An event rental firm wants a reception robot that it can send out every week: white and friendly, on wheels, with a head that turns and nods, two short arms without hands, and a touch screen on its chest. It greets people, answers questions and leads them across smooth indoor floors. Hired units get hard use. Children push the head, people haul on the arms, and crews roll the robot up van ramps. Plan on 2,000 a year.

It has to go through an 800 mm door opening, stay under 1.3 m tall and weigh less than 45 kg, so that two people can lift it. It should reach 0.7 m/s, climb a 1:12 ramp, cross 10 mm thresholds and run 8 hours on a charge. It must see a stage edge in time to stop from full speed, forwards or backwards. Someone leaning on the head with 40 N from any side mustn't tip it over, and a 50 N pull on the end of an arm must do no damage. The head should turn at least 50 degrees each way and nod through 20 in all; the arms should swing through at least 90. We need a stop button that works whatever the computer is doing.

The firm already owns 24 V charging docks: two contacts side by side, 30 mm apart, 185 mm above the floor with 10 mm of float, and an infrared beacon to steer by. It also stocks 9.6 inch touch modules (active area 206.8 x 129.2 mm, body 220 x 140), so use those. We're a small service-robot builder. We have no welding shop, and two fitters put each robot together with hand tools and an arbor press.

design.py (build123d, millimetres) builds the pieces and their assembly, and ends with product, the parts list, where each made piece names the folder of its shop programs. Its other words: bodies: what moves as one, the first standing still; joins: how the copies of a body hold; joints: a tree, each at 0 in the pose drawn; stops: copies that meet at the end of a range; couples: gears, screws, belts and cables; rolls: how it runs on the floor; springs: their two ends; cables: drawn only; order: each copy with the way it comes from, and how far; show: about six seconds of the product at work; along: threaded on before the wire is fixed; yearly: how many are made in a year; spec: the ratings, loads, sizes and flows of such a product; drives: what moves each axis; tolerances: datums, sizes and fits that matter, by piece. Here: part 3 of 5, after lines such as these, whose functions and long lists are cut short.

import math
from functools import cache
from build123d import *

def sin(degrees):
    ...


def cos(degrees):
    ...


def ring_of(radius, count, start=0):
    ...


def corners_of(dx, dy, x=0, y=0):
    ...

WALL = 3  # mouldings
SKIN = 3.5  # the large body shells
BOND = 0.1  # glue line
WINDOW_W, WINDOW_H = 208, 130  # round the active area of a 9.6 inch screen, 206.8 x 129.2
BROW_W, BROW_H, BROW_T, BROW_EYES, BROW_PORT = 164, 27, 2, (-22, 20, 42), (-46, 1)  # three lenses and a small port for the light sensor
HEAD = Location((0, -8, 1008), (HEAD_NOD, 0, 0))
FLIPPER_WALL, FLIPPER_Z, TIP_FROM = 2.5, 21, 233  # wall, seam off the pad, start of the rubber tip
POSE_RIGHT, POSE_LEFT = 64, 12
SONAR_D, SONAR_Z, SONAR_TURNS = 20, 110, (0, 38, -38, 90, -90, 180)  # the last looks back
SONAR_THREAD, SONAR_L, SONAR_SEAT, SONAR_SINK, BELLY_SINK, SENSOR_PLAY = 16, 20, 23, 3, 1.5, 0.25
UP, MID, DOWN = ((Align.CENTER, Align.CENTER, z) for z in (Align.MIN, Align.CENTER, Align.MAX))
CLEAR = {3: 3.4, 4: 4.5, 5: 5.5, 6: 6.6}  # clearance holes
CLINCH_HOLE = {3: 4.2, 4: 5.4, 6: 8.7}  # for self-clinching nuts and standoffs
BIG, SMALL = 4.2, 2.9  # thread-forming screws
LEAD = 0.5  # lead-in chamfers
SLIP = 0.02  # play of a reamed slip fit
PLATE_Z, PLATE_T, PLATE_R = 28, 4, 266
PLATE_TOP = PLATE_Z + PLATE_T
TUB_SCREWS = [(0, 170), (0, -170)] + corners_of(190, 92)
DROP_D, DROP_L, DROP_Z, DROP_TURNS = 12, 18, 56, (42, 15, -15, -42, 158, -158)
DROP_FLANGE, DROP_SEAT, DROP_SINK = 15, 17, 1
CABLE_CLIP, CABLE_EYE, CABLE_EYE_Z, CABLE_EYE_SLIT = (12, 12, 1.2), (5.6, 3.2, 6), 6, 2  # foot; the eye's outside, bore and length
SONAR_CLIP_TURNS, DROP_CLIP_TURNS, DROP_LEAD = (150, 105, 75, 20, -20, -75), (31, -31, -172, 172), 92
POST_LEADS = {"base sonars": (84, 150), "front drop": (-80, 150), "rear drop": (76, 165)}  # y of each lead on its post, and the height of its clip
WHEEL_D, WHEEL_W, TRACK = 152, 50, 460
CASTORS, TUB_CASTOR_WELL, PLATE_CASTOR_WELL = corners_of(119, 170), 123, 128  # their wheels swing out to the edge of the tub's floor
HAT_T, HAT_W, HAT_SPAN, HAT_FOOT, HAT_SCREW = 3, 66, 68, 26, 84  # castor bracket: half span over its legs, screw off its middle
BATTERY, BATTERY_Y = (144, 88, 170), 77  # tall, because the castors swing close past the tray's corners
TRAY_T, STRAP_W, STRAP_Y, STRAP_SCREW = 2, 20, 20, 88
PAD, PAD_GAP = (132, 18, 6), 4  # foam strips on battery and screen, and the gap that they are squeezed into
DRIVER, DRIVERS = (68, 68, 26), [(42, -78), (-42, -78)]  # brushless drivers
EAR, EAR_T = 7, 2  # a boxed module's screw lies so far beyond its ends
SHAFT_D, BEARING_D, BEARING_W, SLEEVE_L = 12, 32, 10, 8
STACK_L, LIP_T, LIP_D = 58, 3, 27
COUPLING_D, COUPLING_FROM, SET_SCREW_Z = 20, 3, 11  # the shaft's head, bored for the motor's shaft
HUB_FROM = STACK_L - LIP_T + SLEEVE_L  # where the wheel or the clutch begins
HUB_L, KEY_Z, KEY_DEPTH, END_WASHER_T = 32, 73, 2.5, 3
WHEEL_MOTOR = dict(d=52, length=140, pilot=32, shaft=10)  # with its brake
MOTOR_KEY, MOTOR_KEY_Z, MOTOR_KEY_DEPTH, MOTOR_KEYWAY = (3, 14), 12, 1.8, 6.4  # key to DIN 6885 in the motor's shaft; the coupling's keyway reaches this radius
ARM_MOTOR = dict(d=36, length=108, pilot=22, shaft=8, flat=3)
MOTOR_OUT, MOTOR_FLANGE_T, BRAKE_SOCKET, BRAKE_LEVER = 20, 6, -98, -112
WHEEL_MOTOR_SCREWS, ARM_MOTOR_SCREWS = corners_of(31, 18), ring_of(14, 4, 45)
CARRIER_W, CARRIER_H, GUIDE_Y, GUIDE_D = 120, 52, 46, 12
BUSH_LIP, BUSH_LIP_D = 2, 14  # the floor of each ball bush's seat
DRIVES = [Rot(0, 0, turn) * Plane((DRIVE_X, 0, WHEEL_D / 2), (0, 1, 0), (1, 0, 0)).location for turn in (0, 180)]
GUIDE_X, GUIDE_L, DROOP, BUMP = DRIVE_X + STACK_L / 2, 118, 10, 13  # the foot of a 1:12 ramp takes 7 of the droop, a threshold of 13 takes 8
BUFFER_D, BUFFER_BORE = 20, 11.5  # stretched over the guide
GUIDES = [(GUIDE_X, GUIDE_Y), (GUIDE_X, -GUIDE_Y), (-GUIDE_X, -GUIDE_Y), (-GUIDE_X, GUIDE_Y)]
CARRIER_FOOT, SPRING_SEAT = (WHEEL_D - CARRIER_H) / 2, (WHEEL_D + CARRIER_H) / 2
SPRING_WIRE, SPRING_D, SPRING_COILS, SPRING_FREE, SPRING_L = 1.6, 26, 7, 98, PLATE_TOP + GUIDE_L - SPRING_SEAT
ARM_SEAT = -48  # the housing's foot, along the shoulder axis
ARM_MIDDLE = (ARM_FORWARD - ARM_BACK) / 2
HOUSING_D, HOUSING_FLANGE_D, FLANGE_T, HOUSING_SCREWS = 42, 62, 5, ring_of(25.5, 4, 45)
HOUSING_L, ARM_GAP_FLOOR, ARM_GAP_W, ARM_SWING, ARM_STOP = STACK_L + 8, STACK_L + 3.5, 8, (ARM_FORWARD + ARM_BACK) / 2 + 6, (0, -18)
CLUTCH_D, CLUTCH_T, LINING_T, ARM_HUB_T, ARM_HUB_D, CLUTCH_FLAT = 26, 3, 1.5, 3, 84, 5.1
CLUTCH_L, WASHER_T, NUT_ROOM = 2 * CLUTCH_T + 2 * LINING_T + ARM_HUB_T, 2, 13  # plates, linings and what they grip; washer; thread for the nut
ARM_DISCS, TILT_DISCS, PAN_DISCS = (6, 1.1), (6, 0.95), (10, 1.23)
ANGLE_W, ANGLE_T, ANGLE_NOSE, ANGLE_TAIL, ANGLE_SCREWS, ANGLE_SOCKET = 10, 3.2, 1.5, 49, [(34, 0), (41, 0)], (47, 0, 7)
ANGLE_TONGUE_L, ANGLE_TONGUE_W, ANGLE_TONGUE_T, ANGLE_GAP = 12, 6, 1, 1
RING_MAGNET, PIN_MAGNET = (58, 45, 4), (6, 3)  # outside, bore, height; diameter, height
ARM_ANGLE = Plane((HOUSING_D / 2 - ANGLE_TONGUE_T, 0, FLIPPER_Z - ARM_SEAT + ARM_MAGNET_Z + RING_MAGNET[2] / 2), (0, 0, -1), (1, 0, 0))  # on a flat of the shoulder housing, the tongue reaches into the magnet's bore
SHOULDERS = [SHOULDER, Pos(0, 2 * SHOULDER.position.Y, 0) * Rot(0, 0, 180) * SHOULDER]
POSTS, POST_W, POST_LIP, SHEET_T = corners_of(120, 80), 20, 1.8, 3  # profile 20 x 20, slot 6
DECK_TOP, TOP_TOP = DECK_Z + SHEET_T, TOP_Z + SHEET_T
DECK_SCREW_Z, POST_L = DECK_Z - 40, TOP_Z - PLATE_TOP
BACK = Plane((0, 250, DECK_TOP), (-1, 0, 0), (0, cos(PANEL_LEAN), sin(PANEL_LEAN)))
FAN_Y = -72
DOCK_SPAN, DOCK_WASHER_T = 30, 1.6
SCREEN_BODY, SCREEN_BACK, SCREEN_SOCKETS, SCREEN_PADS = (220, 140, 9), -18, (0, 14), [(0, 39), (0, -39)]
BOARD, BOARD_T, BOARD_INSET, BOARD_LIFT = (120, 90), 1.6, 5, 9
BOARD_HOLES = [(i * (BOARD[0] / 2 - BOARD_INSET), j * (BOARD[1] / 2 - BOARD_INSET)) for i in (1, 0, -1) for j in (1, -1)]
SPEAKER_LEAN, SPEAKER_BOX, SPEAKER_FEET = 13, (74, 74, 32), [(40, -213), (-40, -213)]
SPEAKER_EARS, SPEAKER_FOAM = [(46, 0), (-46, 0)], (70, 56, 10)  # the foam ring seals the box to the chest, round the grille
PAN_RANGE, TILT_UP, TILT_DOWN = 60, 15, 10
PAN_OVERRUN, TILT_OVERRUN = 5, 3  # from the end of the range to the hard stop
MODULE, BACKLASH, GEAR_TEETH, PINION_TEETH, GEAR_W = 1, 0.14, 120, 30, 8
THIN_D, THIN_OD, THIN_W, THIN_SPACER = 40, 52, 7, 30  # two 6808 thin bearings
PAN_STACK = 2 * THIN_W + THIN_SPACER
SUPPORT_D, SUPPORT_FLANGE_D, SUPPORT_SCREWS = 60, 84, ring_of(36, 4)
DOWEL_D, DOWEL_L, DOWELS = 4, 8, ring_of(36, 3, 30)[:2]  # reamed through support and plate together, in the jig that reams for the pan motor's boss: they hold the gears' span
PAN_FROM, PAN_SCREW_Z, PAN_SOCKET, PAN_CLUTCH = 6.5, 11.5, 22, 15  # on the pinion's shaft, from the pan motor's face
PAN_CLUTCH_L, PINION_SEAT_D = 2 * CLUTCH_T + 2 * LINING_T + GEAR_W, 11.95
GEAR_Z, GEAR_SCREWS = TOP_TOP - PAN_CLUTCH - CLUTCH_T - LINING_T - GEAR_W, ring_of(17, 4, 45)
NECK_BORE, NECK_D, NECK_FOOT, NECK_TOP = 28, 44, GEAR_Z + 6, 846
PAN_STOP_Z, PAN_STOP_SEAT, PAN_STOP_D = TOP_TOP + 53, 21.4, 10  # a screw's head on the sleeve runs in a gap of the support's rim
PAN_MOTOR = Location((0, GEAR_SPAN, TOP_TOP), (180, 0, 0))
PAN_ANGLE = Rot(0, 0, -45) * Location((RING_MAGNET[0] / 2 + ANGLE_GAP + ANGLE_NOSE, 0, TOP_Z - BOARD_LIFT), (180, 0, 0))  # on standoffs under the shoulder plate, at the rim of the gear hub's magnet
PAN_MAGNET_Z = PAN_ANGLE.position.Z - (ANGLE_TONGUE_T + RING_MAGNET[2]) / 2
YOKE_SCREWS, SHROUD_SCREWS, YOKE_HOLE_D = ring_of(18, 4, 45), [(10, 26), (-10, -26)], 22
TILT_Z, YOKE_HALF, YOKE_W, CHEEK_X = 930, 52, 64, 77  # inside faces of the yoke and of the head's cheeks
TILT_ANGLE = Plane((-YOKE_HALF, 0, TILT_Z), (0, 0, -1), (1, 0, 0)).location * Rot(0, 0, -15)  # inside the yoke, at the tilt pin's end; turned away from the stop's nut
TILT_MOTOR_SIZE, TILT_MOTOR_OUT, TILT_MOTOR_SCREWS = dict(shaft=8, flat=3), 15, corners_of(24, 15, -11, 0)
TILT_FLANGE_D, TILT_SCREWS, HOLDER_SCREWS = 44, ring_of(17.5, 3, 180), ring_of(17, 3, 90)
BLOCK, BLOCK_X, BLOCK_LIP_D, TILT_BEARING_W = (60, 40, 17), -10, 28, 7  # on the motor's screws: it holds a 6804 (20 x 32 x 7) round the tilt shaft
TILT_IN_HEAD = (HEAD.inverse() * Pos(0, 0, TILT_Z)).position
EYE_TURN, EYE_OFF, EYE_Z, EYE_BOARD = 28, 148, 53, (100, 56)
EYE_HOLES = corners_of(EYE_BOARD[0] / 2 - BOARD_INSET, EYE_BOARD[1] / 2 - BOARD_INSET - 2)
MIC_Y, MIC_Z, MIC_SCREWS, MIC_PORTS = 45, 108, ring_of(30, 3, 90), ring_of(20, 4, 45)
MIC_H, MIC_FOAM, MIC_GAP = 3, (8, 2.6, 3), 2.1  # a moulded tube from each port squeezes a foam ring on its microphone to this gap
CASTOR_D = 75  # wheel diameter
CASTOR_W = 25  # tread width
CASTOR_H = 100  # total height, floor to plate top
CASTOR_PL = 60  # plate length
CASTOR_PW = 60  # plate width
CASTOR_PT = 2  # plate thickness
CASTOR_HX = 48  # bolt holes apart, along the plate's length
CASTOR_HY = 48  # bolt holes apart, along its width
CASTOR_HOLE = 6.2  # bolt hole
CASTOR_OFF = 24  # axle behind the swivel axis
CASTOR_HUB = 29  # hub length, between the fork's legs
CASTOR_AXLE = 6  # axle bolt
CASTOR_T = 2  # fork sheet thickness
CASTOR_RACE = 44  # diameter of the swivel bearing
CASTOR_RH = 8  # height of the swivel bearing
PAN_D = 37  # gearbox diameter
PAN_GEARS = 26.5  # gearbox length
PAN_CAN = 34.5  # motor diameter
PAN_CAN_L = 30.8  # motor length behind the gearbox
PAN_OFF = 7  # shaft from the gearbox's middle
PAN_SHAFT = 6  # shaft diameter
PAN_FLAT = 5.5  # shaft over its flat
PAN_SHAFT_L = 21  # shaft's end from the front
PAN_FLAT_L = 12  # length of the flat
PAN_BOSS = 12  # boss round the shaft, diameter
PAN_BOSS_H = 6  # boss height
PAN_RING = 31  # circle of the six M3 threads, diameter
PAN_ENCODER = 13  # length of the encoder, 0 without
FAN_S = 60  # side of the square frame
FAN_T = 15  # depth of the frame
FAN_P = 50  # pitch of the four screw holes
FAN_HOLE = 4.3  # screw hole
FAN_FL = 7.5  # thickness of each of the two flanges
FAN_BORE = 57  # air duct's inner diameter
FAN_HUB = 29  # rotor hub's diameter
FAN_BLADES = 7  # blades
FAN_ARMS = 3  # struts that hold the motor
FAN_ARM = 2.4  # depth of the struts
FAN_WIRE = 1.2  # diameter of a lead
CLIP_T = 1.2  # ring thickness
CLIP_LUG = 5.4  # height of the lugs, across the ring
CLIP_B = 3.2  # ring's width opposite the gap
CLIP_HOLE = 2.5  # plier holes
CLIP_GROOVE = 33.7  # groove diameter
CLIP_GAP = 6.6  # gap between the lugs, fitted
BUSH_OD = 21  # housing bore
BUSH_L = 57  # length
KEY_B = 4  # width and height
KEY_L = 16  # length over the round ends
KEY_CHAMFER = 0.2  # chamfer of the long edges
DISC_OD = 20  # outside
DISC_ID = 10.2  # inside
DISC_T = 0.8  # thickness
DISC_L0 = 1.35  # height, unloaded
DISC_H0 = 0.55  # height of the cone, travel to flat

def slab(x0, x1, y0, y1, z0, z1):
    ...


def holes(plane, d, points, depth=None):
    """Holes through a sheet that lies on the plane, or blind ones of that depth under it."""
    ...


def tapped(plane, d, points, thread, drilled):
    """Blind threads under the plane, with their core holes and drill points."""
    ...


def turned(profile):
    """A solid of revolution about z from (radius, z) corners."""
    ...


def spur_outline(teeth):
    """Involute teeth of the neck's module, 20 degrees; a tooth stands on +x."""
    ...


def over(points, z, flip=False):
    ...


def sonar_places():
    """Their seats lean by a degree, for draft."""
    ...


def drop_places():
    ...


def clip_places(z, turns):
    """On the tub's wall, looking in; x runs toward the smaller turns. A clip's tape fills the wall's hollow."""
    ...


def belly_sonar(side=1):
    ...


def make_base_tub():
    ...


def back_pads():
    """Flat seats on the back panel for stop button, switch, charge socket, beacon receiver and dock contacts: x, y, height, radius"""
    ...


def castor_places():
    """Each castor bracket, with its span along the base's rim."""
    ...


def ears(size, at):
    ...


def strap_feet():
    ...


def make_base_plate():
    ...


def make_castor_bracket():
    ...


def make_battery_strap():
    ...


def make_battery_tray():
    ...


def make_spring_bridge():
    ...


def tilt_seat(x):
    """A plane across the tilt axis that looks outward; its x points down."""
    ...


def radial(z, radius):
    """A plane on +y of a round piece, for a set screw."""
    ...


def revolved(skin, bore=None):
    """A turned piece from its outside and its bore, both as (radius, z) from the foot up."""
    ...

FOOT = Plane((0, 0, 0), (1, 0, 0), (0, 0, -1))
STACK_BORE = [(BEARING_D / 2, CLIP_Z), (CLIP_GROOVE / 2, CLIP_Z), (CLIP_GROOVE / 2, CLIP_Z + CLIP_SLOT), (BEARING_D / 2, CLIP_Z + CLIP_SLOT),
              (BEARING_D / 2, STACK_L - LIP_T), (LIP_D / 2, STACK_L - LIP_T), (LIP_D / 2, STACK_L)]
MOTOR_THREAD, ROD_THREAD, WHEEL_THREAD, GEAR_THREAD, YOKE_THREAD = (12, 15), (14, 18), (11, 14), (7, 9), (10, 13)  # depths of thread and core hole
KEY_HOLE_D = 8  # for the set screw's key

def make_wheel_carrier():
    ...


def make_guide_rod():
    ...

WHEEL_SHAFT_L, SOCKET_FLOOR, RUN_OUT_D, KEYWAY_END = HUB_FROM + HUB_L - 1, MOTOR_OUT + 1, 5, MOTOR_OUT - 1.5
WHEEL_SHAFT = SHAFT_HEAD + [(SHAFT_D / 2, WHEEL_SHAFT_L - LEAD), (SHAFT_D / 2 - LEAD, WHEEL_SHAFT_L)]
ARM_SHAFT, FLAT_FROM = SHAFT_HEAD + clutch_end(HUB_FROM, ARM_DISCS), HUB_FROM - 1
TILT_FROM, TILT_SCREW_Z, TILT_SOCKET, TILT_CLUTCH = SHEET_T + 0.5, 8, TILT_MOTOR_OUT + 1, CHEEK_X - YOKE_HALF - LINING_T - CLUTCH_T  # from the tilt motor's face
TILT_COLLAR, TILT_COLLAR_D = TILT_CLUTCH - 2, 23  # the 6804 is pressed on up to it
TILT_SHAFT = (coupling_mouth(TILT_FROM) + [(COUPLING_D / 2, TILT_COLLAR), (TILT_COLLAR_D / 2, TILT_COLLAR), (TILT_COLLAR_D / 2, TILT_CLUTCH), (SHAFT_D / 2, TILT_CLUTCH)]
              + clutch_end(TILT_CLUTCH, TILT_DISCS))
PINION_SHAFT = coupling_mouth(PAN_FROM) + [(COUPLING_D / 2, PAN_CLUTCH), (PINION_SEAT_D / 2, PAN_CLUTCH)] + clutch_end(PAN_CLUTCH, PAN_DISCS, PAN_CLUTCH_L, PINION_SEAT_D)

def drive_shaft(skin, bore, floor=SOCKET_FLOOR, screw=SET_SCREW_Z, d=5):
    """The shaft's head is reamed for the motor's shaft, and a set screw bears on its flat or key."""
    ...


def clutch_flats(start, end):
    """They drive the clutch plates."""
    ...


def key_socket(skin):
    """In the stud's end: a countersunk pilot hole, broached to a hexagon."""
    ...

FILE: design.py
def make_wheel_shaft():
    with BuildPart() as shaft:
        drive_shaft(WHEEL_SHAFT, WHEEL_MOTOR["shaft"], d=4)
        add(slab(-MOTOR_KEY[0] / 2, MOTOR_KEY[0] / 2, 0, MOTOR_KEYWAY, 0, KEYWAY_END), mode=Mode.SUBTRACT)  # for the motor's key; it runs out in a cross hole
        holes(radial(MOTOR_OUT, COUPLING_D / 2), RUN_OUT_D, [(0, 0)], depth=COUPLING_D / 2 - 2)
        tapped(Plane.XY.offset(WHEEL_SHAFT_L), 6, [(0, 0)], *WHEEL_THREAD)
        with BuildSketch(radial(KEY_Z, SHAFT_D / 2 - KEY_DEPTH)):  # keyway to DIN 6885
            SlotOverall(KEY_L, KEY_B, rotation=90)
        extrude(amount=KEY_B, mode=Mode.SUBTRACT)
    return shaft.part


def make_shoulder_shaft():
    with BuildPart() as shaft:
        drive_shaft(ARM_SHAFT, ARM_MOTOR["shaft"])
        clutch_flats(FLAT_FROM, HUB_FROM + CLUTCH_L)
        key_socket(ARM_SHAFT)
    return shaft.part


def make_tilt_shaft():
    with BuildPart() as shaft:
        drive_shaft(TILT_SHAFT, TILT_MOTOR_SIZE["shaft"], TILT_SOCKET, TILT_SCREW_Z)
        clutch_flats(TILT_CLUTCH, TILT_CLUTCH + CLUTCH_L)
        key_socket(TILT_SHAFT)
    return shaft.part


def make_pinion_shaft():
    with BuildPart() as shaft:
        drive_shaft(PINION_SHAFT, PAN_SHAFT, PAN_SOCKET, PAN_SCREW_Z, d=4)
        clutch_flats(PAN_CLUTCH, PAN_CLUTCH + PAN_CLUTCH_L)
        key_socket(PINION_SHAFT)
    return shaft.part


def stop_gap(floor, d, swing, width):
    """Cuts a gap about -y from a tube's rim. Its ends lie half that width beyond the swing, and are the hard stops."""
    with BuildSketch(Plane.XY.offset(floor)) as gap:
        Polygon((0, 0), *[(d * sin(turn), -d * cos(turn)) for turn in (-swing, 0, swing)], align=None)
        for turn in (-swing, swing):
            Rectangle(width, d, rotation=turn, align=(Align.CENTER, Align.MAX))
    extrude(gap.sketch, amount=d, dir=(0, 0, 1), mode=Mode.SUBTRACT)


HOUSING_SKIN = [(HOUSING_FLANGE_D / 2, 0), (HOUSING_FLANGE_D / 2, FLANGE_T), (HOUSING_D / 2, FLANGE_T), (HOUSING_D / 2, HOUSING_L - LEAD), (HOUSING_D / 2 - LEAD, HOUSING_L)]
HOUSING_BORE = [(17.5, 0), (17.5, 3), (BEARING_D / 2 + LEAD, 3), (BEARING_D / 2, 3 + LEAD), *STACK_BORE[:-1], (LIP_D / 2, HOUSING_L)]  # the recess clears the motor's screws


def make_shoulder_housing():
    with BuildPart() as housing:
        add(revolved(HOUSING_SKIN, HOUSING_BORE))
        holes(Plane.XY.offset(FLANGE_T), CLEAR[4], HOUSING_SCREWS, depth=FLANGE_T)
        holes(radial(SET_SCREW_Z, HOUSING_D / 2), KEY_HOLE_D, [(0, 0)], depth=HOUSING_D / 2)
        stop_gap(ARM_GAP_FLOOR, HOUSING_D, ARM_SWING, ARM_GAP_W)
        add(ARM_ANGLE.location * slab(-ANGLE_NOSE - LEAD, ANGLE_TAIL + LEAD, -ANGLE_W, ANGLE_W, 0, ANGLE_T), mode=Mode.SUBTRACT)
        holes(ARM_ANGLE, 3, ANGLE_SCREWS, depth=HOUSING_D / 2)
    return housing.part


SUPPORT_LIP, SUPPORT_L, GAP_FLOOR, PAN_SWING = PAN_STACK + 0.2, PAN_STOP_Z - TOP_TOP + 3, PAN_STOP_Z - TOP_TOP - PAN_STOP_D / 2 - 1, PAN_RANGE + PAN_OVERRUN
SUPPORT_SKIN = [(SUPPORT_FLANGE_D / 2, 0), (SUPPORT_FLANGE_D / 2, FLANGE_T), (SUPPORT_D / 2, FLANGE_T), (SUPPORT_D / 2, SUPPORT_L - LEAD), (SUPPORT_D / 2 - LEAD, SUPPORT_L)]
SUPPORT_BORE = [(THIN_OD / 2 + LEAD, 0), (THIN_OD / 2, LEAD), (THIN_OD / 2, SUPPORT_LIP), (THIN_OD / 2 - 2, SUPPORT_LIP), (THIN_OD / 2 - 2, SUPPORT_L)]


def make_neck_support():
    with BuildPart() as support:
        add(revolved(SUPPORT_SKIN, SUPPORT_BORE))
        holes(Plane.XY, CLEAR[4], SUPPORT_SCREWS)
        holes(Plane.XY, DOWEL_D, DOWELS)
        stop_gap(GAP_FLOOR, SUPPORT_D, PAN_SWING, PAN_STOP_D)
    return support.part


OUTER_SPACER, INNER_SPACER = (THIN_OD - 0.2, THIN_OD - 4), (THIN_D + 4, THIN_D + 0.2)  # outside and bore


def spacer(outside, bore):
    with BuildPart() as tube:
        add(revolved([(outside / 2 - LEAD, 0), (outside / 2, LEAD), (outside / 2, THIN_SPACER - LEAD), (outside / 2 - LEAD, THIN_SPACER)]))
        Hole(bore / 2)
    return tube.part


def make_bearing_spacer():
    return spacer(*OUTER_SPACER)


def make_inner_spacer():
    return spacer(*INNER_SPACER)


NECK_L, NECK_SEAT = NECK_TOP - NECK_FOOT, TOP_TOP + PAN_STACK - NECK_FOOT
NECK_FIT, NECK_STOP, NECK_FLAT_W = (THIN_D - SLIP) / 2, PAN_STOP_Z - NECK_FOOT, 12  # it slides into its bearings
NECK_SKIN = [(NECK_FIT - LEAD, 0), (NECK_FIT, LEAD), (NECK_FIT, NECK_SEAT), (NECK_D / 2, NECK_SEAT), (NECK_D / 2, NECK_L - LEAD), (NECK_D / 2 - LEAD, NECK_L)]
PAN_STOP = Plane((0, -PAN_STOP_SEAT, NECK_STOP), (1, 0, 0), (0, -1, 0))


def make_neck_sleeve():
    with BuildPart() as sleeve:
        add(revolved(NECK_SKIN))
        Hole(NECK_BORE / 2)
        tapped(FOOT, 3, GEAR_SCREWS, *GEAR_THREAD)
        tapped(Plane.XY.offset(NECK_L), 4, YOKE_SCREWS, *YOKE_THREAD)
        add(slab(-NECK_D, NECK_D, -NECK_D, -PAN_STOP_SEAT, NECK_STOP - NECK_FLAT_W / 2, NECK_STOP + NECK_FLAT_W / 2), mode=Mode.SUBTRACT)  # seat of the stop screw
        holes(PAN_STOP, 6, [(0, 0)], depth=PAN_STOP_SEAT)
    return sleeve.part


GEAR_HUB_D, GEAR_HUB_FLOOR, GEAR_HUB_HOLE, GEAR_PLAY = 48, 2, 27, 0.1
GEAR_HUB_Z = NECK_FOOT - GEAR_HUB_FLOOR
GEAR_HUB_L, GEAR_HUB_FIT, MAGNET_FIT, MAGNET_SEAT = TOP_TOP - 0.2 - GEAR_HUB_Z, (THIN_D + GEAR_PLAY) / 2, RING_MAGNET[1] / 2 - BOND, PAN_MAGNET_Z - GEAR_HUB_Z
GEAR_HUB_SKIN = [(GEAR_HUB_D / 2 - LEAD, 0), (GEAR_HUB_D / 2, LEAD), (GEAR_HUB_D / 2, MAGNET_SEAT), (MAGNET_FIT, MAGNET_SEAT), (MAGNET_FIT, GEAR_HUB_L - LEAD), (MAGNET_FIT - LEAD, GEAR_HUB_L)]
GEAR_HUB_BORE = [(GEAR_HUB_HOLE / 2, 0), (GEAR_HUB_HOLE / 2, GEAR_HUB_FLOOR), (GEAR_HUB_FIT, GEAR_HUB_FLOOR), (GEAR_HUB_FIT, GEAR_HUB_L - LEAD), (GEAR_HUB_FIT + LEAD, GEAR_HUB_L)]
GEAR_FLOOR, GEAR_FIT = GEAR_HUB_Z - GEAR_Z, (GEAR_HUB_D + GEAR_PLAY) / 2
GEAR_BORE = [(NECK_BORE / 2 - 1, 0), (NECK_BORE / 2 - 1, GEAR_FLOOR), (GEAR_FIT, GEAR_FLOOR), (GEAR_FIT, GEAR_W)]


def make_gear_hub():
    """A cup on the sleeve's foot, held by the gear's screws: it centres the gear, carries the magnet and keeps the head down."""
    with BuildPart() as hub:
        add(revolved(GEAR_HUB_SKIN, GEAR_HUB_BORE))
        holes(Plane.XY, CLEAR[3], GEAR_SCREWS)
    return hub.part


def make_pan_gear():
    with BuildPart() as gear:
        extrude(spur_outline(GEAR_TEETH), amount=GEAR_W, dir=(0, 0, 1))
        add(revolved(GEAR_BORE), mode=Mode.SUBTRACT)
        holes(Plane.XY.offset(GEAR_W), CLEAR[3], GEAR_SCREWS, depth=GEAR_W)
    return gear.part


def make_pan_pinion():
    """The clutch's linings grip its faces."""
    with BuildPart() as pinion:
        extrude(spur_outline(PINION_TEETH), amount=GEAR_W, dir=(0, 0, 1))
        Hole(SHAFT_D / 2)
    return pinion.part


BLOCK_SEAT = TILT_COLLAR - SHEET_T + 0.1  # up to its lip


def make_tilt_block():
    with BuildPart() as block:
        with Locations((BLOCK_X, 0)):
            Box(*BLOCK, align=UP)
        add(revolved([(BEARING_D / 2 + LEAD, 0), (BEARING_D / 2, LEAD), (BEARING_D / 2, BLOCK_SEAT), (BLOCK_LIP_D / 2, BLOCK_SEAT), (BLOCK_LIP_D / 2, BLOCK[2])]), mode=Mode.SUBTRACT)
        holes(Plane.XY.offset(BLOCK[2]), CLEAR[4], TILT_MOTOR_SCREWS, depth=BLOCK[2])
    return block.part


HOLDER_D, HOLDER_L = 44, 10
HOLDER_BORE = [(11 + LEAD, 0), (11, LEAD), (11, 7.1), (9, 7.1), (9, HOLDER_L)]  # for a 608 bearing, 8 x 22 x 7


def make_bearing_holder():
    with BuildPart() as holder:
        add(revolved([(HOLDER_D / 2, 0), (HOLDER_D / 2, HOLDER_L)], HOLDER_BORE))
        holes(Plane.XY.offset(HOLDER_L), CLEAR[4], HOLDER_SCREWS, depth=HOLDER_L)
    return holder.part


PIN_L, PIN_FLANGE_T, SPIGOT_L = CHEEK_X - YOKE_HALF - SHEET_T, 4, 2.5
PIN_POCKET_D, PIN_POCKET_DEPTH = PIN_MAGNET[0] + 2 * BOND, 1  # the magnet's seat
PIN_SKIN = [(SHAFT_D / 2 - LEAD, -SPIGOT_L), (SHAFT_D / 2, LEAD - SPIGOT_L), (SHAFT_D / 2, 0), (TILT_FLANGE_D / 2, 0), (TILT_FLANGE_D / 2, PIN_FLANGE_T),
            (6, PIN_FLANGE_T), (6, PIN_L - 7.3), (4, PIN_L - 7.3), (4, PIN_L - LEAD), (4 - LEAD, PIN_L)]


def make_tilt_pin():
    """From the cheek's inside face inward."""
    with BuildPart() as pin:
        add(revolved(PIN_SKIN))
        holes(Plane.XY.offset(PIN_L), PIN_POCKET_D, [(0, 0)], depth=PIN_POCKET_DEPTH)
        holes(Plane.XY, 4, TILT_SCREWS)
    return pin.part


def make_wheel_spring():
    with BuildPart() as spring:
        Cylinder(SPRING_D / 2, SPRING_L, align=UP)
        Hole(SPRING_D / 2 - SPRING_WIRE)
    return spring.part


# ---------------------------------------------------------------- circuit boards, bare
def bare_board(size, points):
    with BuildPart() as board:
        Box(*size, BOARD_T, align=UP)
        holes(Plane.XY, 3.2, points)
    return board.part


def make_power_board():
    return bare_board(BOARD, BOARD_HOLES)


def make_controller_board():
    return bare_board(BOARD, BOARD_HOLES)


def make_eye_board():
    return bare_board(EYE_BOARD, EYE_HOLES)


# ---------------------------------------------------------------- bought units
def make_castor_plate():
    with BuildPart() as plate:
        with Locations((0, 0, -CASTOR_PT / 2)):
            Box(CASTOR_PL, CASTOR_PW, CASTOR_PT)
        fillet(plate.edges().filter_by(Axis.Z), 2.5 * CASTOR_PT)
        with GridLocations(CASTOR_HX, CASTOR_HY, 2, 2):
            Hole(CASTOR_HOLE / 2)
        with Locations((0, 0, -CASTOR_PT)):  # upper ball race
            Cone(0.36 * CASTOR_RACE, 0.46 * CASTOR_RACE, 0.45 * CASTOR_RH, rotation=(180, 0, 0), align=(Align.CENTER, Align.CENTER, Align.MIN))
        floor = CASTOR_PT + CASTOR_RH + CASTOR_T
        Cylinder(CASTOR_AXLE / 2 + 1, floor + 0.2, align=DOWN)  # king pin, riveted under the fork
        with Locations((0, 0, -floor - 0.2)):
            Cone(0.8 * CASTOR_AXLE + 1, 0.6 * CASTOR_AXLE, 0.3 * CASTOR_AXLE, rotation=(180, 0, 0), align=(Align.CENTER, Align.CENTER, Align.MIN))
        Cylinder(0.8 * CASTOR_AXLE, CASTOR_PT, mode=Mode.SUBTRACT)  # the pin's head lies sunk in the plate
    return plate.part


def make_castor_fork():
    top, axle = -CASTOR_PT - CASTOR_RH, CASTOR_D / 2 - CASTOR_H
    with BuildPart() as fork:
        with BuildSketch(Plane.YZ):  # bent sheet: a crown and two legs
            with Locations((0, top - CASTOR_H)):
                RectangleRounded(CASTOR_HUB + 2 * CASTOR_T, 2 * CASTOR_H, 2.5 * CASTOR_T)
                RectangleRounded(CASTOR_HUB, 2 * CASTOR_H - 2 * CASTOR_T, 1.5 * CASTOR_T, mode=Mode.SUBTRACT)
        extrude(amount=2 * CASTOR_D, both=True)
        with BuildSketch(Plane.XZ):  # outline from the side
            with Locations((-CASTOR_OFF, axle)):
                Circle(1.3 * CASTOR_AXLE)
            with Locations((0, top - CASTOR_RH / 2)):
                Rectangle(CASTOR_RACE, CASTOR_RH)
            make_hull()
        extrude(amount=CASTOR_D, both=True, mode=Mode.INTERSECT)
        with Locations((0, 0, top)):  # lower ball race
            Cone(CASTOR_RACE / 2, 0.46 * CASTOR_RACE, 0.5 * CASTOR_RH, align=(Align.CENTER, Align.CENTER, Align.MIN))
        with Locations((0, 0, top)):
            Cylinder(CASTOR_AXLE / 2 + 1.1, 3 * CASTOR_RH, mode=Mode.SUBTRACT)
        with Locations(Location((-CASTOR_OFF, 0, axle), (90, 0, 0))):
            Cylinder(CASTOR_AXLE / 2, CASTOR_HUB + 2 * CASTOR_T + 1.6 * CASTOR_AXLE)
        for side in (-1, 1):  # bolt head and nut
            with BuildSketch(Plane((-CASTOR_OFF, side * (CASTOR_HUB / 2 + CASTOR_T), axle), (1, 0, 0), (0, side, 0))):
                RegularPolygon(0.8 * CASTOR_AXLE, 6, major_radius=False)
            extrude(amount=0.65 * CASTOR_AXLE)
    return fork.part


def make_castor_wheel():
    with BuildPart() as wheel:
        with Locations(Location((-CASTOR_OFF, 0, CASTOR_D / 2 - CASTOR_H), (90, 0, 0))):
            Cylinder(CASTOR_D / 2, CASTOR_W)
        fillet(wheel.edges().filter_by(GeomType.CIRCLE), 0.16 * CASTOR_W)
        for side in (-1, 1):
            with Locations(Location((-CASTOR_OFF, side * CASTOR_W / 2, CASTOR_D / 2 - CASTOR_H), (90, 0, 0))):
                Cylinder(0.38 * CASTOR_D, 0.06 * CASTOR_W, mode=Mode.SUBTRACT)  # the rim lies in from the tread
                Cylinder(0.33 * CASTOR_D, 0.6 * CASTOR_W, mode=Mode.SUBTRACT)
        with Locations(Location((-CASTOR_OFF, 0, CASTOR_D / 2 - CASTOR_H), (90, 0, 0))):
            Cylinder(0.9 * CASTOR_AXLE + 2, CASTOR_HUB - 0.4)
            Cylinder(CASTOR_AXLE / 2 + 0.1, 2 * CASTOR_HUB, mode=Mode.SUBTRACT)
    return wheel.part

def make_pan_motor():
    end = -PAN_GEARS - PAN_CAN_L
    top = Align.CENTER, Align.CENTER, Align.MAX
    with BuildPart() as motor:
        with Locations((0, -PAN_OFF, 0)):
            Cylinder(PAN_D / 2, 3, align=top)  # front plate
            Cylinder(PAN_D / 2 - 0.3, PAN_GEARS, align=top)
            with Locations((0, 0, 1 - PAN_GEARS)):
                Cylinder(PAN_D / 2, 1, align=top)
            with Locations((0, 0, -PAN_GEARS)):
                Cylinder(PAN_CAN / 2, PAN_CAN_L, align=top)
            with PolarLocations(PAN_RING / 2, 6, 30):
                Cylinder(1.5, 5, align=top, mode=Mode.SUBTRACT)
        fillet(motor.edges().filter_by(GeomType.CIRCLE).group_by(Axis.Z)[0], 2)
        Cylinder(PAN_BOSS / 2, PAN_BOSS_H, align=(Align.CENTER, Align.CENTER, Align.MIN))
        Cylinder(PAN_SHAFT / 2 + 0.03, 2 * PAN_BOSS_H, mode=Mode.SUBTRACT)
        with Locations((0, -PAN_OFF, end)):
            Cylinder(5, 2.5, align=top)  # rear bearing
        with Locations((-11, -PAN_OFF, end), (11, -PAN_OFF, end)):
            Box(0.5, 3, 6, align=top)  # terminals
        if PAN_ENCODER:
            with Locations((0, -PAN_OFF, end - 2.5)):
                Cylinder(PAN_CAN / 2 - 1, 1.6, align=top)  # its board, on the rear bearing and terminals
                Cylinder(7, PAN_ENCODER - 2.5, align=top)  # magnet on the motor's rear shaft
                with Locations((0, -11, 0)):
                    Box(15, 6, 7, align=top)  # plug for six wires
    return motor.part


def make_pan_shaft():
    with BuildPart() as shaft:
        with Locations((0, 0, -PAN_BOSS_H + 0.1)):
            Cylinder(PAN_SHAFT / 2, PAN_SHAFT_L + PAN_BOSS_H - 0.1, align=(Align.CENTER, Align.CENTER, Align.MIN))
        chamfer(shaft.edges().group_by(Axis.Z)[-1], 0.5)
        with Locations((0, PAN_FLAT - PAN_SHAFT / 2, PAN_SHAFT_L - PAN_FLAT_L)):
            Box(PAN_SHAFT, PAN_SHAFT, PAN_FLAT_L, align=(Align.CENTER, Align.MIN, Align.MIN), mode=Mode.SUBTRACT)
    return shaft.part


def make_fan_frame():
    with BuildPart() as frame:
        with BuildSketch(Plane.XY, Plane.XY.offset(FAN_T - FAN_FL)):
            RectangleRounded(FAN_S, FAN_S, (FAN_S - FAN_P) * 0.42)
        extrude(amount=FAN_FL)
        with Locations((0, 0, FAN_T / 2)):
            Cylinder(FAN_S / 2 - 0.2, FAN_T)
            Cylinder(FAN_BORE / 2, FAN_T, mode=Mode.SUBTRACT)
        with Locations((0, 0, FAN_ARM / 2)):
            Cylinder(FAN_HUB / 2, FAN_ARM)  # motor's base, with the circuit board inside
        reach = (FAN_BORE + 1 - FAN_HUB) / 2 + 1
        for k in range(FAN_ARMS):
            with Locations(Location((0, 0, 0), (0, 0, 360 / FAN_ARMS * k - 90)) * Location((FAN_HUB / 2 - 1 + reach / 2, 0, FAN_ARM / 2))):
                Box(reach, 2 * FAN_WIRE + 1.4, FAN_ARM)
        with Locations(*[(x, y, FAN_T / 2) for x in (-FAN_P / 2, FAN_P / 2) for y in (-FAN_P / 2, FAN_P / 2)]):
            Cylinder(FAN_HOLE / 2, FAN_T, mode=Mode.SUBTRACT)
        with Locations((0, -FAN_HUB / 2 + 1 - FAN_S / 2, FAN_WIRE / 2)):
            Box(2 * FAN_WIRE + 0.1, FAN_S, FAN_WIRE + 0.1, mode=Mode.SUBTRACT)  # the leads' channel, out through the flange
    return frame.part


def make_fan_rotor():
    low, high = FAN_ARM + 0.4, FAN_T - 0.5
    tall, tip = high - low - 0.8, FAN_BORE / 2 - 0.012 * FAN_S - 0.1
    with BuildPart() as blade:
        for r, lean in ((FAN_HUB / 2 - 0.6, 48), (tip + 2, 28)):
            c, s = math.cos(math.radians(lean)), math.sin(math.radians(lean))
            half = tall / s / 2 * 0.94
            with BuildSketch(Plane((r, 0, (low + high) / 2), (0, c, s), (1, 0, 0))):
                with BuildLine():
                    ThreePointArc((-half, 0), (0, half * 0.14 + 0.5 + FAN_S / 150), (half, 0))
                    ThreePointArc((half, 0), (0, half * 0.14), (-half, 0))
                make_face()
        loft()
        with Locations((0, 0, (low + high) / 2)):
            Cylinder(tip, high - low, mode=Mode.INTERSECT)
    with BuildPart() as rotor:
        with Locations((0, 0, (low + high) / 2)):
            Cylinder(FAN_HUB / 2, high - low)
        fillet(rotor.edges().group_by(Axis.Z)[-1], FAN_HUB * 0.04)
        for k in range(FAN_BLADES):
            add(blade.part.rotate(Axis.Z, 360 / FAN_BLADES * k))
    return rotor.part


def make_circlip():
    outer = CLIP_GROOVE / 2  # it presses on the groove's floor
    reach, across = outer - CLIP_LUG + CLIP_HOLE, CLIP_GAP / 2 + CLIP_HOLE  # a plier hole from the middle of the ring, and of the gap
    turn = math.asin(across / reach)
    with BuildPart() as ring:
        with BuildSketch() as flat:
            Circle(outer + CLIP_B)
            with Locations((0, -0.2 * CLIP_B)):
                Circle(outer - 0.8 * CLIP_B, mode=Mode.SUBTRACT)  # off centre: the ring thins towards its lugs
            with Locations(Location((0, 0, 0), (0, 0, math.degrees(turn)))):
                with Locations((-CLIP_GAP / 4, -outer)):
                    Rectangle(2 * CLIP_HOLE + CLIP_GAP / 2, 2 * CLIP_LUG)
            mirror(about=Plane.YZ)
            Circle(outer, mode=Mode.INTERSECT)
            Rectangle(CLIP_GAP, 2 * outer, align=(Align.CENTER, Align.MAX), mode=Mode.SUBTRACT)
            fillet(flat.vertices(), 0.2 * CLIP_B)
            with Locations(*[(side * across, -reach * math.cos(turn)) for side in (-1, 1)]):
                Circle(CLIP_HOLE / 2, mode=Mode.SUBTRACT)  # for the pliers
        extrude(amount=CLIP_T)
    return ring.part


def make_guide_bush():
    """Its end seals lie a little inside the sleeve."""
    with BuildPart() as bush:
        add(ring(BUSH_OD - SLIP, GUIDE_D + 0.04, BUSH_L))
        chamfer([edge for edge in bush.edges().filter_by(GeomType.CIRCLE) if edge.radius > GUIDE_D / 2 + 1], 0.4)
        for end in (FOOT, Plane.XY.offset(BUSH_L)):
            holes(end, 17.4, [(0, 0)], depth=0.6)
    return bush.part


def make_key(width, length):
    with BuildPart() as key:
        with BuildSketch():
            SlotOverall(length, width)
        extrude(amount=width)
        chamfer(key.faces().sort_by(Axis.Z)[0].edges() + key.faces().sort_by(Axis.Z)[-1].edges(), KEY_CHAMFER)
    return key.part


def make_disc_spring():
    with BuildPart() as disc:
        with BuildSketch(Plane.XZ):  # the cone's section; T is measured upright, so that L0 = H0 + T
            Polygon((DISC_OD / 2, 0), (DISC_OD / 2, DISC_T), (DISC_ID / 2, DISC_L0), (DISC_ID / 2, DISC_H0), align=None)
            fillet(vertices(), 0.12 * DISC_T)
        revolve(axis=Axis.Z)
    return disc.part


def ring(outside, bore, length, edge=0):
    with BuildPart() as part:
        Cylinder(outside / 2, length, align=UP)
        Hole(bore / 2)
        if edge:
            chamfer(part.edges().filter_by(GeomType.CIRCLE), edge)
    return part.part


def make_screw(standard, d, length):
    """ISO 7380 button head, ISO 4762 cap, ISO 4026 set screw or a pan-head thread-forming screw."""
    r = d / 2
    shank = [(0, -length), (r - 0.12 * d, -length), (r, 0.12 * d - length), (r, 0)]
    if standard == "ISO7380":
        rim, high = {3: 2.85, 4: 3.8, 5: 4.75, 6: 5.25}[d], 0.55 * d
        profile = shank + [(rim, 0), (rim, 0.15 * high), (0.9 * rim, 0.4 * high), (0.42 * rim, high), (0, high)]
    elif standard == "ISO4762":
        rim, high = {3: 2.75, 4: 3.5, 5: 4.25, 6: 5}[d], d
        profile = shank + [(rim, 0), (rim, 0.9 * high), (0.9 * rim, high), (0, high)]
    elif standard == "ISO4026":
        high, profile = 0, shank + [(0, 0)]
    else:
        rim, high = 0.95 * d, 0.83 * d
        profile = [(0, -length), (0.1 * d, -length), (r, 0.8 * d - length), (r, 0), (rim, 0), (rim, 0.58 * high), (0.65 * rim, high), (0, high)]
    with BuildPart() as screw:
        add(turned(profile))
        with BuildSketch(Plane.XY.offset(high)):
            if standard == "TAPPING":
                Rectangle(d, 0.22 * d)
                Rectangle(0.22 * d, d)
            else:
                RegularPolygon(d * {"ISO7380": 0.32, "ISO4762": 0.4, "ISO4026": 0.25}[standard], 6, major_radius=False)
        extrude(amount=-0.35 * d, mode=Mode.SUBTRACT)
    return screw.part


def make_pin(d, length, edge):
    """A dowel or a disc magnet."""
    with BuildPart() as pin:
        Cylinder(d / 2, length, align=UP)
        chamfer(pin.edges().filter_by(GeomType.CIRCLE), edge)
    return pin.part


def make_nut(d, flats, high, collar=0):
    with BuildPart() as nut:
        with BuildSketch():
            RegularPolygon(flats / 2, 6, major_radius=False)
        extrude(amount=high)
        if collar:
            with Locations((0, 0, high)):
                Cone(0.47 * flats, 0.4 * flats, collar, align=UP)
        Hole(d / 2)
    return nut.part


def make_clinch_nut(d):
    """Its shank reaches under z = 0, into the sheet."""
    body, high = {3: (6.3, 1.5), 4: (7.9, 2), 6: (11, 4)}[d]
    with BuildPart() as nut:
        Cylinder(body / 2, high, align=UP)
        Cylinder(CLINCH_HOLE[d] / 2, 0.9, align=DOWN)
        Hole(d / 2)
    return nut.part


def make_planetary_motor(d, length, pilot, shaft, braked=False, **_):
    """Gearhead, motor and encoder behind z = 0; a braked one has a flange."""
    r = d / 2
    with BuildPart() as motor:
        add(turned([(shaft / 2 + 0.05, 2), (pilot / 2 - 0.3, 2), (pilot / 2 - 0.02, 1.7), (pilot / 2 - 0.02, 0), (r, 0), (r, -0.4 * length), (r - 0.8, -0.4 * length), (r - 0.8, -0.88 * length),
                    (r - 3, -0.88 * length), (r - 3, -length), (0, -length), (0, -14), (shaft / 2 + 0.05, -14)]))
        with Locations((0, r - 2, 7 - length)):
            Box(16, 8, 9)  # keyed socket
        if braked:
            with Locations((0, r - 2, BRAKE_SOCKET)):
                Box(9, 8, 7)  # the brake's socket
            with Locations((0, r + 7, BRAKE_LEVER)):
                Box(10, 18, 3)  # and its release lever
            with BuildSketch():
                RectangleRounded(76, d, 6)
                Circle(r - 1, mode=Mode.SUBTRACT)
            extrude(amount=-MOTOR_FLANGE_T)
            holes(Plane.XY, CLEAR[5], WHEEL_MOTOR_SCREWS, depth=MOTOR_FLANGE_T)
        else:
            holes(Plane.XY, 3, ARM_MOTOR_SCREWS, depth=6)
    return motor.part


def make_motor_shaft(shaft, flat, inside=13.9, out=MOTOR_OUT, flat_from=4, **_):
    with BuildPart() as part:
        add(turned([(0, -inside), (shaft / 2, -inside), (shaft / 2, out - 0.4), (shaft / 2 - 0.4, out), (0, out)]))
        add(slab(-shaft, shaft, flat, shaft, flat_from, out), mode=Mode.SUBTRACT)
    return part.part


def make_keyed_shaft():
    r, (width, length) = WHEEL_MOTOR["shaft"] / 2, MOTOR_KEY
    with BuildPart() as part:
        add(turned([(0, -13.9), (r, -13.9), (r, MOTOR_OUT - 0.4), (r - 0.4, MOTOR_OUT), (0, MOTOR_OUT)]))
        with BuildSketch(radial(MOTOR_KEY_Z, r - MOTOR_KEY_DEPTH)):
            SlotOverall(length, width, rotation=90)
        extrude(amount=width, mode=Mode.SUBTRACT)
    return part.part


def make_tilt_motor():
    """Worm gearbox 58 x 40 x 33 behind z = 0, with its motor and encoder toward -x."""
    with BuildPart() as motor:
        with Locations((-11, 0, 0)):
            Box(58, 40, 33, align=DOWN)
        fillet(motor.edges().filter_by(Axis.Z), 3)
        Cylinder(6.5, 1, align=UP)
        with Locations(Location((-40, 0, -16.5), (0, -90, 0))):
            Cylinder(15.75, 52, align=UP)
            Cylinder(13, 62, align=UP)
        holes(Plane.XY.offset(1), 8.1, [(0, 0)], depth=31)
        holes(Plane.XY, 4, TILT_MOTOR_SCREWS, depth=6)
    return motor.part


def make_wheel_hub():
    """Cast hub from z = 0, keyed to DIN 6885."""
    rim = WHEEL_D / 2 - 16
    with BuildPart() as hub:
        add(turned([(SHAFT_D / 2 + 0.01, 0), (14, 0), (14, 20), (rim - 3, 22), (rim - 3, 1), (rim, 1), (rim, WHEEL_W - 1), (rim - 3, WHEEL_W - 1), (rim - 3, 26), (14, 27), (14, HUB_L), (SHAFT_D / 2 + 0.01, HUB_L)]))
        add(slab(-KEY_B / 2, KEY_B / 2, 0, SHAFT_D / 2 + 1.8, 0, HUB_L), mode=Mode.SUBTRACT)
        holes(Plane.XY.offset(24), 22, ring_of(37, 6))
    return hub.part


def make_tyre():
    with BuildPart() as tyre:
        add(ring(WHEEL_D, WHEEL_D - 32, WHEEL_W))
        fillet([edge for edge in tyre.edges().filter_by(GeomType.CIRCLE) if edge.radius > WHEEL_D / 2 - 1], 7)
        with Locations(*[(0, 0, z) for z in (15.5, 31.5)]):
            add(ring(WHEEL_D + 2, WHEEL_D - 4, 3), mode=Mode.SUBTRACT)
    return tyre.part


def make_module(size, fins=0):
    """A boxed unit with a screw ear at each end and a row of keyed sockets on top."""
    width, length, height = size
    with BuildPart() as box:
        Box(width, length, height - 6, align=UP)
        fillet(box.edges().filter_by(Axis.Z), 3)
        Box(width / 2, length + 4 * EAR, EAR_T, align=UP)
        holes(Plane.XY, CLEAR[4], ears(size, (0, 0)))
        with Locations((0, length / 2 - 7, height - 6)):
            Box(width - 14, 9, 6, align=UP)
        if fins:
            with Locations((0, -8, height - 6)):
                with GridLocations((width - 12) / (fins - 1), 1, fins, 1):
                    Box(1.6, length - 24, 6, align=UP)
    return box.part


def make_battery():
    with BuildPart() as pack:
        Box(*BATTERY, align=UP)
        fillet(pack.edges(), 4)
        with Locations((0, 0, BATTERY[2])):
            Box(32, 12, 9, align=UP)  # keyed power socket
    return pack.part


def make_pad():
    """As sold, on its adhesive face."""
    with BuildPart() as pad:
        Box(*PAD, align=UP)
    return pad.part


def make_touch_screen():
    """Its glass lies flush in the console's window, on z = 0."""
    with BuildPart() as screen:
        with BuildSketch():
            RectangleRounded(WINDOW_W - 0.6, WINDOW_H - 0.6, 2)
        extrude(amount=-WALL)
        with Locations((0, 0, -WALL)):
            Box(*SCREEN_BODY, align=DOWN)
            Box(150, 100, -SCREEN_BACK - WALL, align=DOWN)
        with Locations((*SCREEN_SOCKETS, SCREEN_BACK)):
            Box(56, 14, 7, align=DOWN)  # HDMI, USB and 12 V sockets
    return screen.part


def make_camera():
    with BuildPart() as camera:
        with Locations((4, -1, 0)):
            Box(106, 11, 16, align=DOWN)
        with Locations(BROW_PORT):
            Cylinder(2.5, 1.6, align=UP)
        with Locations(*[(x, 0, 0) for x in BROW_EYES]):
            Cylinder(5.3, 1.6, align=UP)
    return camera.part


def make_microphone_array():
    with BuildPart() as array:
        Cylinder(35, BOARD_T, align=DOWN)
        holes(Plane.XY, 3.2, MIC_SCREWS)
        with Locations(*MIC_PORTS):
            Cylinder(MIC_FOAM[0] / 2, MIC_H, align=UP)
        with Locations((0, 0, -BOARD_T)):
            Box(14, 14, 5, align=DOWN)
    return array.part


def make_speaker():
    """A closed box with two ears; its cone lies in its face."""
    width, height, depth = SPEAKER_BOX
    with BuildPart() as speaker:
        Box(width, height, depth, align=UP)
        fillet(speaker.edges().filter_by(Axis.Z), 12)
        Box(2 * (SPEAKER_EARS[0][0] + EAR), 20, EAR_T, align=UP)
        holes(Plane.XY, CLEAR[4], SPEAKER_EARS)
        add(turned([(0, depth), (24, depth), (8, depth - 9), (0, depth - 6)]), mode=Mode.SUBTRACT)
    return speaker.part


def make_sonar():
    r, body = SONAR_D / 2, SONAR_THREAD / 2
    with BuildPart() as sensor:
        add(turned([(0, 1.6), (r - 3, 1.6), (r - 2.6, 2.3), (r - 0.5, 2.3), (r, 1.8), (r, 0), (body, 0), (body, -14), (4, -14), (4, -SONAR_L), (0, -SONAR_L)]))
    return sensor.part


def make_angle_sensor():
    x, y, high = ANGLE_SOCKET
    with BuildPart() as sensor:
        add(slab(ANGLE_TONGUE_L, ANGLE_TAIL, -ANGLE_W / 2, ANGLE_W / 2, 0, ANGLE_T))
        add(slab(-ANGLE_NOSE, ANGLE_TONGUE_L, -ANGLE_TONGUE_W / 2, ANGLE_TONGUE_W / 2, 0, ANGLE_TONGUE_T))
        holes(Plane.XY, 3.2, ANGLE_SCREWS)
        with Locations((x, y)):
            Box(2 * (ANGLE_TAIL - x), 7, high, align=UP)  # keyed socket
    return sensor.part


def make_panel_unit(d, rim, high, deep, body, well=0):
    """A switch, socket or contact whose rim seats on z = 0 and whose thread passes the panel."""
    with BuildPart() as unit:
        add(turned([(0, high), (rim / 2 - 0.6, high), (rim / 2, high - 0.6), (rim / 2, 0), (d / 2, 0), (d / 2, -14), (body / 2, -14.5), (body / 2, -deep), (0, -deep)]))
        if well:
            holes(Plane.XY.offset(high), well, [(0, 0)], depth=high - 0.5)
    return unit.part


def make_stop_head():
    with BuildPart() as head:
        add(turned([(0, 5.5), (7.9, 5.5), (7.9, 18), (19, 20), (20, 24), (18, 30), (10, 33), (0, 33.5)]))
    return head.part


def make_cable_clip():
    """Its lead runs along x, and is pushed in through the slit."""
    outside, bore, length = CABLE_EYE
    with BuildPart() as clip:
        Box(*CABLE_CLIP, align=UP)
        with BuildSketch(Plane.YZ):
            Rectangle(bore, CABLE_EYE_Z, align=(Align.CENTER, Align.MIN))
            with Locations((0, CABLE_EYE_Z)):
                Circle(outside / 2)
                Circle(bore / 2, mode=Mode.SUBTRACT)
                Rectangle(CABLE_EYE_SLIT, outside, align=(Align.CENTER, Align.MIN), mode=Mode.SUBTRACT)
        extrude(amount=length / 2, both=True)
    return clip.part


def make_grommet(hole):
    r = hole / 2
    with BuildPart() as grommet:
        add(turned([(r - 3, -2), (r + 2, -2), (r + 2, 0), (r, 0), (r, SHEET_T), (r + 3, SHEET_T), (r + 3, SHEET_T + 2), (r - 3, SHEET_T + 2)]))
    return grommet.part


# ---------------------------------------------------------------- places
def on(frame, points, z=0, flip=False):
    return [(frame.location if isinstance(frame, Plane) else frame) * place for place in over(points, z, flip)]


WORLD = Location()
POSES = (-POSE_LEFT, POSE_RIGHT)
ARM_SEATS = [shoulder * Pos(0, 0, ARM_SEAT) for shoulder in SHOULDERS]
ARM_MOTORS = [seat * Location((0, 0, -SHEET_T), (0, 0, turn)) for seat, turn in zip(ARM_SEATS, (0, 180))]
ARM_HOUSINGS = [seat * Rot(0, 0, turn) for seat, turn in zip(ARM_SEATS, (-ARM_MIDDLE, ARM_MIDDLE))]
ARM_HUBS = [seat * Rot(0, 0, turn) for seat, turn in zip(ARM_SEATS, POSES)]
FLIPPERS = [hub * Pos(0, 0, FLIPPER_Z - ARM_SEAT) for hub in ARM_HUBS]
STACKS = DRIVES + ARM_HOUSINGS
ARM_HUB_Z = HUB_FROM + CLUTCH_T + LINING_T
CASTOR_FORKS = [Location((x, y, CASTOR_H), (0, 0, -90)) for x, y in CASTORS]
BRIDGE_Z = PLATE_TOP + GUIDE_L
BRIDGES = [(GUIDE_X, 0), (-GUIDE_X, 0)]
BOLTS = [Plane((x - math.copysign(POST_W / 2, x), y, DECK_SCREW_Z), (0, 0, 1), (-math.copysign(1, x), 0, 0)).location for x, y in POSTS]
BUSH_Z = CARRIER_FOOT + BUSH_LIP
TILT_MOTOR = tilt_seat(YOKE_HALF).location
CHEEKS = [HEAD * Plane(TILT_IN_HEAD + Vector(side * CHEEK_X, 0, 0), (0, 0, -1), (side, 0, 0)).location for side in (1, -1)]
PINION = PAN_MOTOR * Rot(0, 0, 180)
CLUTCHES = [housing * Pos(0, 0, HUB_FROM) for housing in ARM_HOUSINGS] + [TILT_MOTOR * Pos(0, 0, TILT_CLUTCH), PINION * Pos(0, 0, PAN_CLUTCH)]
CLUTCH_TOPS = [clutch * Pos(0, 0, length) for clutch, length in zip(CLUTCHES, (CLUTCH_L, CLUTCH_L, CLUTCH_L, PAN_CLUTCH_L))]
CLUTCH_DISCS = (ARM_DISCS, ARM_DISCS, TILT_DISCS, PAN_DISCS)
DISCS = [top * (Location((0, 0, k * high + DISC_L0), (180, 0, 0)) if k % 2 else Pos(0, 0, k * high)) for top, (count, high) in zip(CLUTCH_TOPS, CLUTCH_DISCS) for k in range(count)]
DISC_TOPS = [top * Pos(0, 0, math.prod(discs)) for top, discs in zip(CLUTCH_TOPS, CLUTCH_DISCS)]
ANGLES = [housing * ARM_ANGLE.location for housing in ARM_HOUSINGS] + [PAN_ANGLE, TILT_ANGLE]
STRAPS = on(Pos(0, BATTERY_Y, PLATE_TOP + TRAY_T), [(0, STRAP_Y), (0, -STRAP_Y)], BATTERY[2] + PAD_GAP)
TILT_BEARING = tilt_seat(-YOKE_HALF - SHEET_T).location
FAN = on(BACK, [(0, FAN_Y)], -SHEET_T, flip=True)[0]
STOP, SWITCH, SOCKET, BEACON, DOCK = (BACK.location * Pos(x, y, z) for x, y, z, _ in back_pads())
DOCKS = on(DOCK, [(DOCK_SPAN / 2, 0), (-DOCK_SPAN / 2, 0)])
FLIP, BEHIND_SHEET = Rot(180, 0, 0), Location((0, 0, -SHEET_T), (180, 0, 0))
BEHIND_PANEL = Location((0, 0, -SKIN), (180, 0, 0))
SONARS, DROPS = sonar_places() + [belly_sonar(1), belly_sonar(-1)], drop_places()
SONAR_CLIPS, DROP_CLIPS = clip_places(SONAR_Z, SONAR_CLIP_TURNS), clip_places(DROP_LEAD, DROP_CLIP_TURNS)
POST_CLIPS = [Plane((POSTS[0][0] - POST_W / 2, y, z), (0, 0, -1), (-1, 0, 0)).location for y, z in POST_LEADS.values()]
BEHIND_WALL = Location((0, 0, -WALL), (180, 0, 0))
MICS = HEAD * Pos(0, MIC_Y, MIC_Z)

if __name__ == "__main__":
    m3x6, m4x6, m4x8, m4x10, m5x16, m6x10, m6x16 = (make_screw("ISO7380", *size) for size in ((3, 6), (4, 6), (4, 8), (4, 10), (5, 16), (6, 10), (6, 16)))
    big, small = make_screw("TAPPING", BIG, 16), make_screw("TAPPING", SMALL, 9.5)
    sleeve, m4_clinch, m6_nut = ring(16, SHAFT_D + 0.1, SLEEVE_L), make_clinch_nut(4), make_nut(6, 10, 5.2)
    # Foam pads and rings and disc springs are drawn as sold, and reach into what squeezes them
    each = lambda piece, places: [place * piece for place in places]
    along = lambda frames, *heights: [frame * Pos(0, 0, z) for frame in frames for z in heights]
    assembly = Compound(children=[
        Location() * make_base_tub(),  # Base tub-1
        Pos(0, 0, PLATE_Z) * make_base_plate(),  # Base plate-1
        *each(ring(9, 4.3, 0.8), on(WORLD, TUB_SCREWS, PLATE_Z - WALL, True)),  # Tub washer
        *each(m4x8, on(WORLD, TUB_SCREWS, PLATE_Z - WALL - 0.8, True)),  # Tub screw
        *each(make_castor_bracket(), along(castor_places(), CASTOR_H)),  # Castor bracket
        *each(make_clinch_nut(6), [at for place in castor_places() for at in on(place, corners_of(CASTOR_HX / 2, CASTOR_HY / 2), CASTOR_H + HAT_T)]),  # Castor nut
        *each(m4x8, [at for place in castor_places() for at in on(place, [(HAT_SCREW, 0), (-HAT_SCREW, 0)], PLATE_TOP + HAT_T)]),  # Bracket screw, thread lock
        *each(make_castor_plate(), along(castor_places(), CASTOR_H)),  # Castor plate
        *each(make_castor_fork(), CASTOR_FORKS),  # Castor fork
        *each(make_castor_wheel(), CASTOR_FORKS),  # Castor wheel
        *each(m6x10, [at for place in castor_places() for at in on(place, corners_of(CASTOR_HX / 2, CASTOR_HY / 2), CASTOR_H - CASTOR_PT, True)]),  # Castor screw, thread lock
        *each(make_panel_unit(DROP_D, DROP_FLANGE, 1.2, DROP_L, 10), DROPS),  # Drop sensor
        *each(make_nut(DROP_D, 14, 2), [drop * BEHIND_WALL for drop in DROPS]),  # Drop sensor nut
        Pos(0, BATTERY_Y, PLATE_TOP) * make_battery_tray(),  # Battery tray-1
        Pos(0, BATTERY_Y, PLATE_TOP + TRAY_T) * make_battery(),  # Battery-1
        *each(make_pad(), [strap * FLIP for strap in STRAPS]),  # Battery pad
        *each(make_battery_strap(), STRAPS),  # Battery strap
        *each(m4x8, on(WORLD, strap_feet(), PLATE_TOP + 2 * TRAY_T)),  # Strap screw
        *each(make_module(DRIVER, 7), on(WORLD, DRIVERS, PLATE_TOP)),  # Wheel driver
        *each(m4x6, on(WORLD, [point for at in DRIVERS for point in ears(DRIVER, at)], PLATE_TOP + EAR_T)),  # Driver screw, thread lock
        *each(make_guide_rod(), on(WORLD, GUIDES, PLATE_TOP)),  # Guide rod
        *each(m6x16, on(WORLD, GUIDES, PLATE_Z, True) + on(WORLD, GUIDES, BRIDGE_Z + PLATE_T)),  # Guide screw, thread lock
        *each(ring(BUFFER_D, BUFFER_BORE, CARRIER_FOOT - DROOP - PLATE_TOP), on(WORLD, GUIDES, PLATE_TOP)),  # Droop buffer
        *each(ring(BUFFER_D, BUFFER_BORE, BRIDGE_Z - BUSH_Z - BUSH_L - BUMP), on(WORLD, GUIDES, BRIDGE_Z, True)),  # Bump buffer
        *each(make_wheel_spring(), on(WORLD, GUIDES, SPRING_SEAT)),  # Wheel spring
        *each(make_spring_bridge(), on(WORLD, BRIDGES, BRIDGE_Z)),  # Spring bridge
        *each(make_wheel_carrier(), DRIVES),  # Wheel carrier
        *each(make_guide_bush(), on(WORLD, GUIDES, BUSH_Z)),  # Guide bush
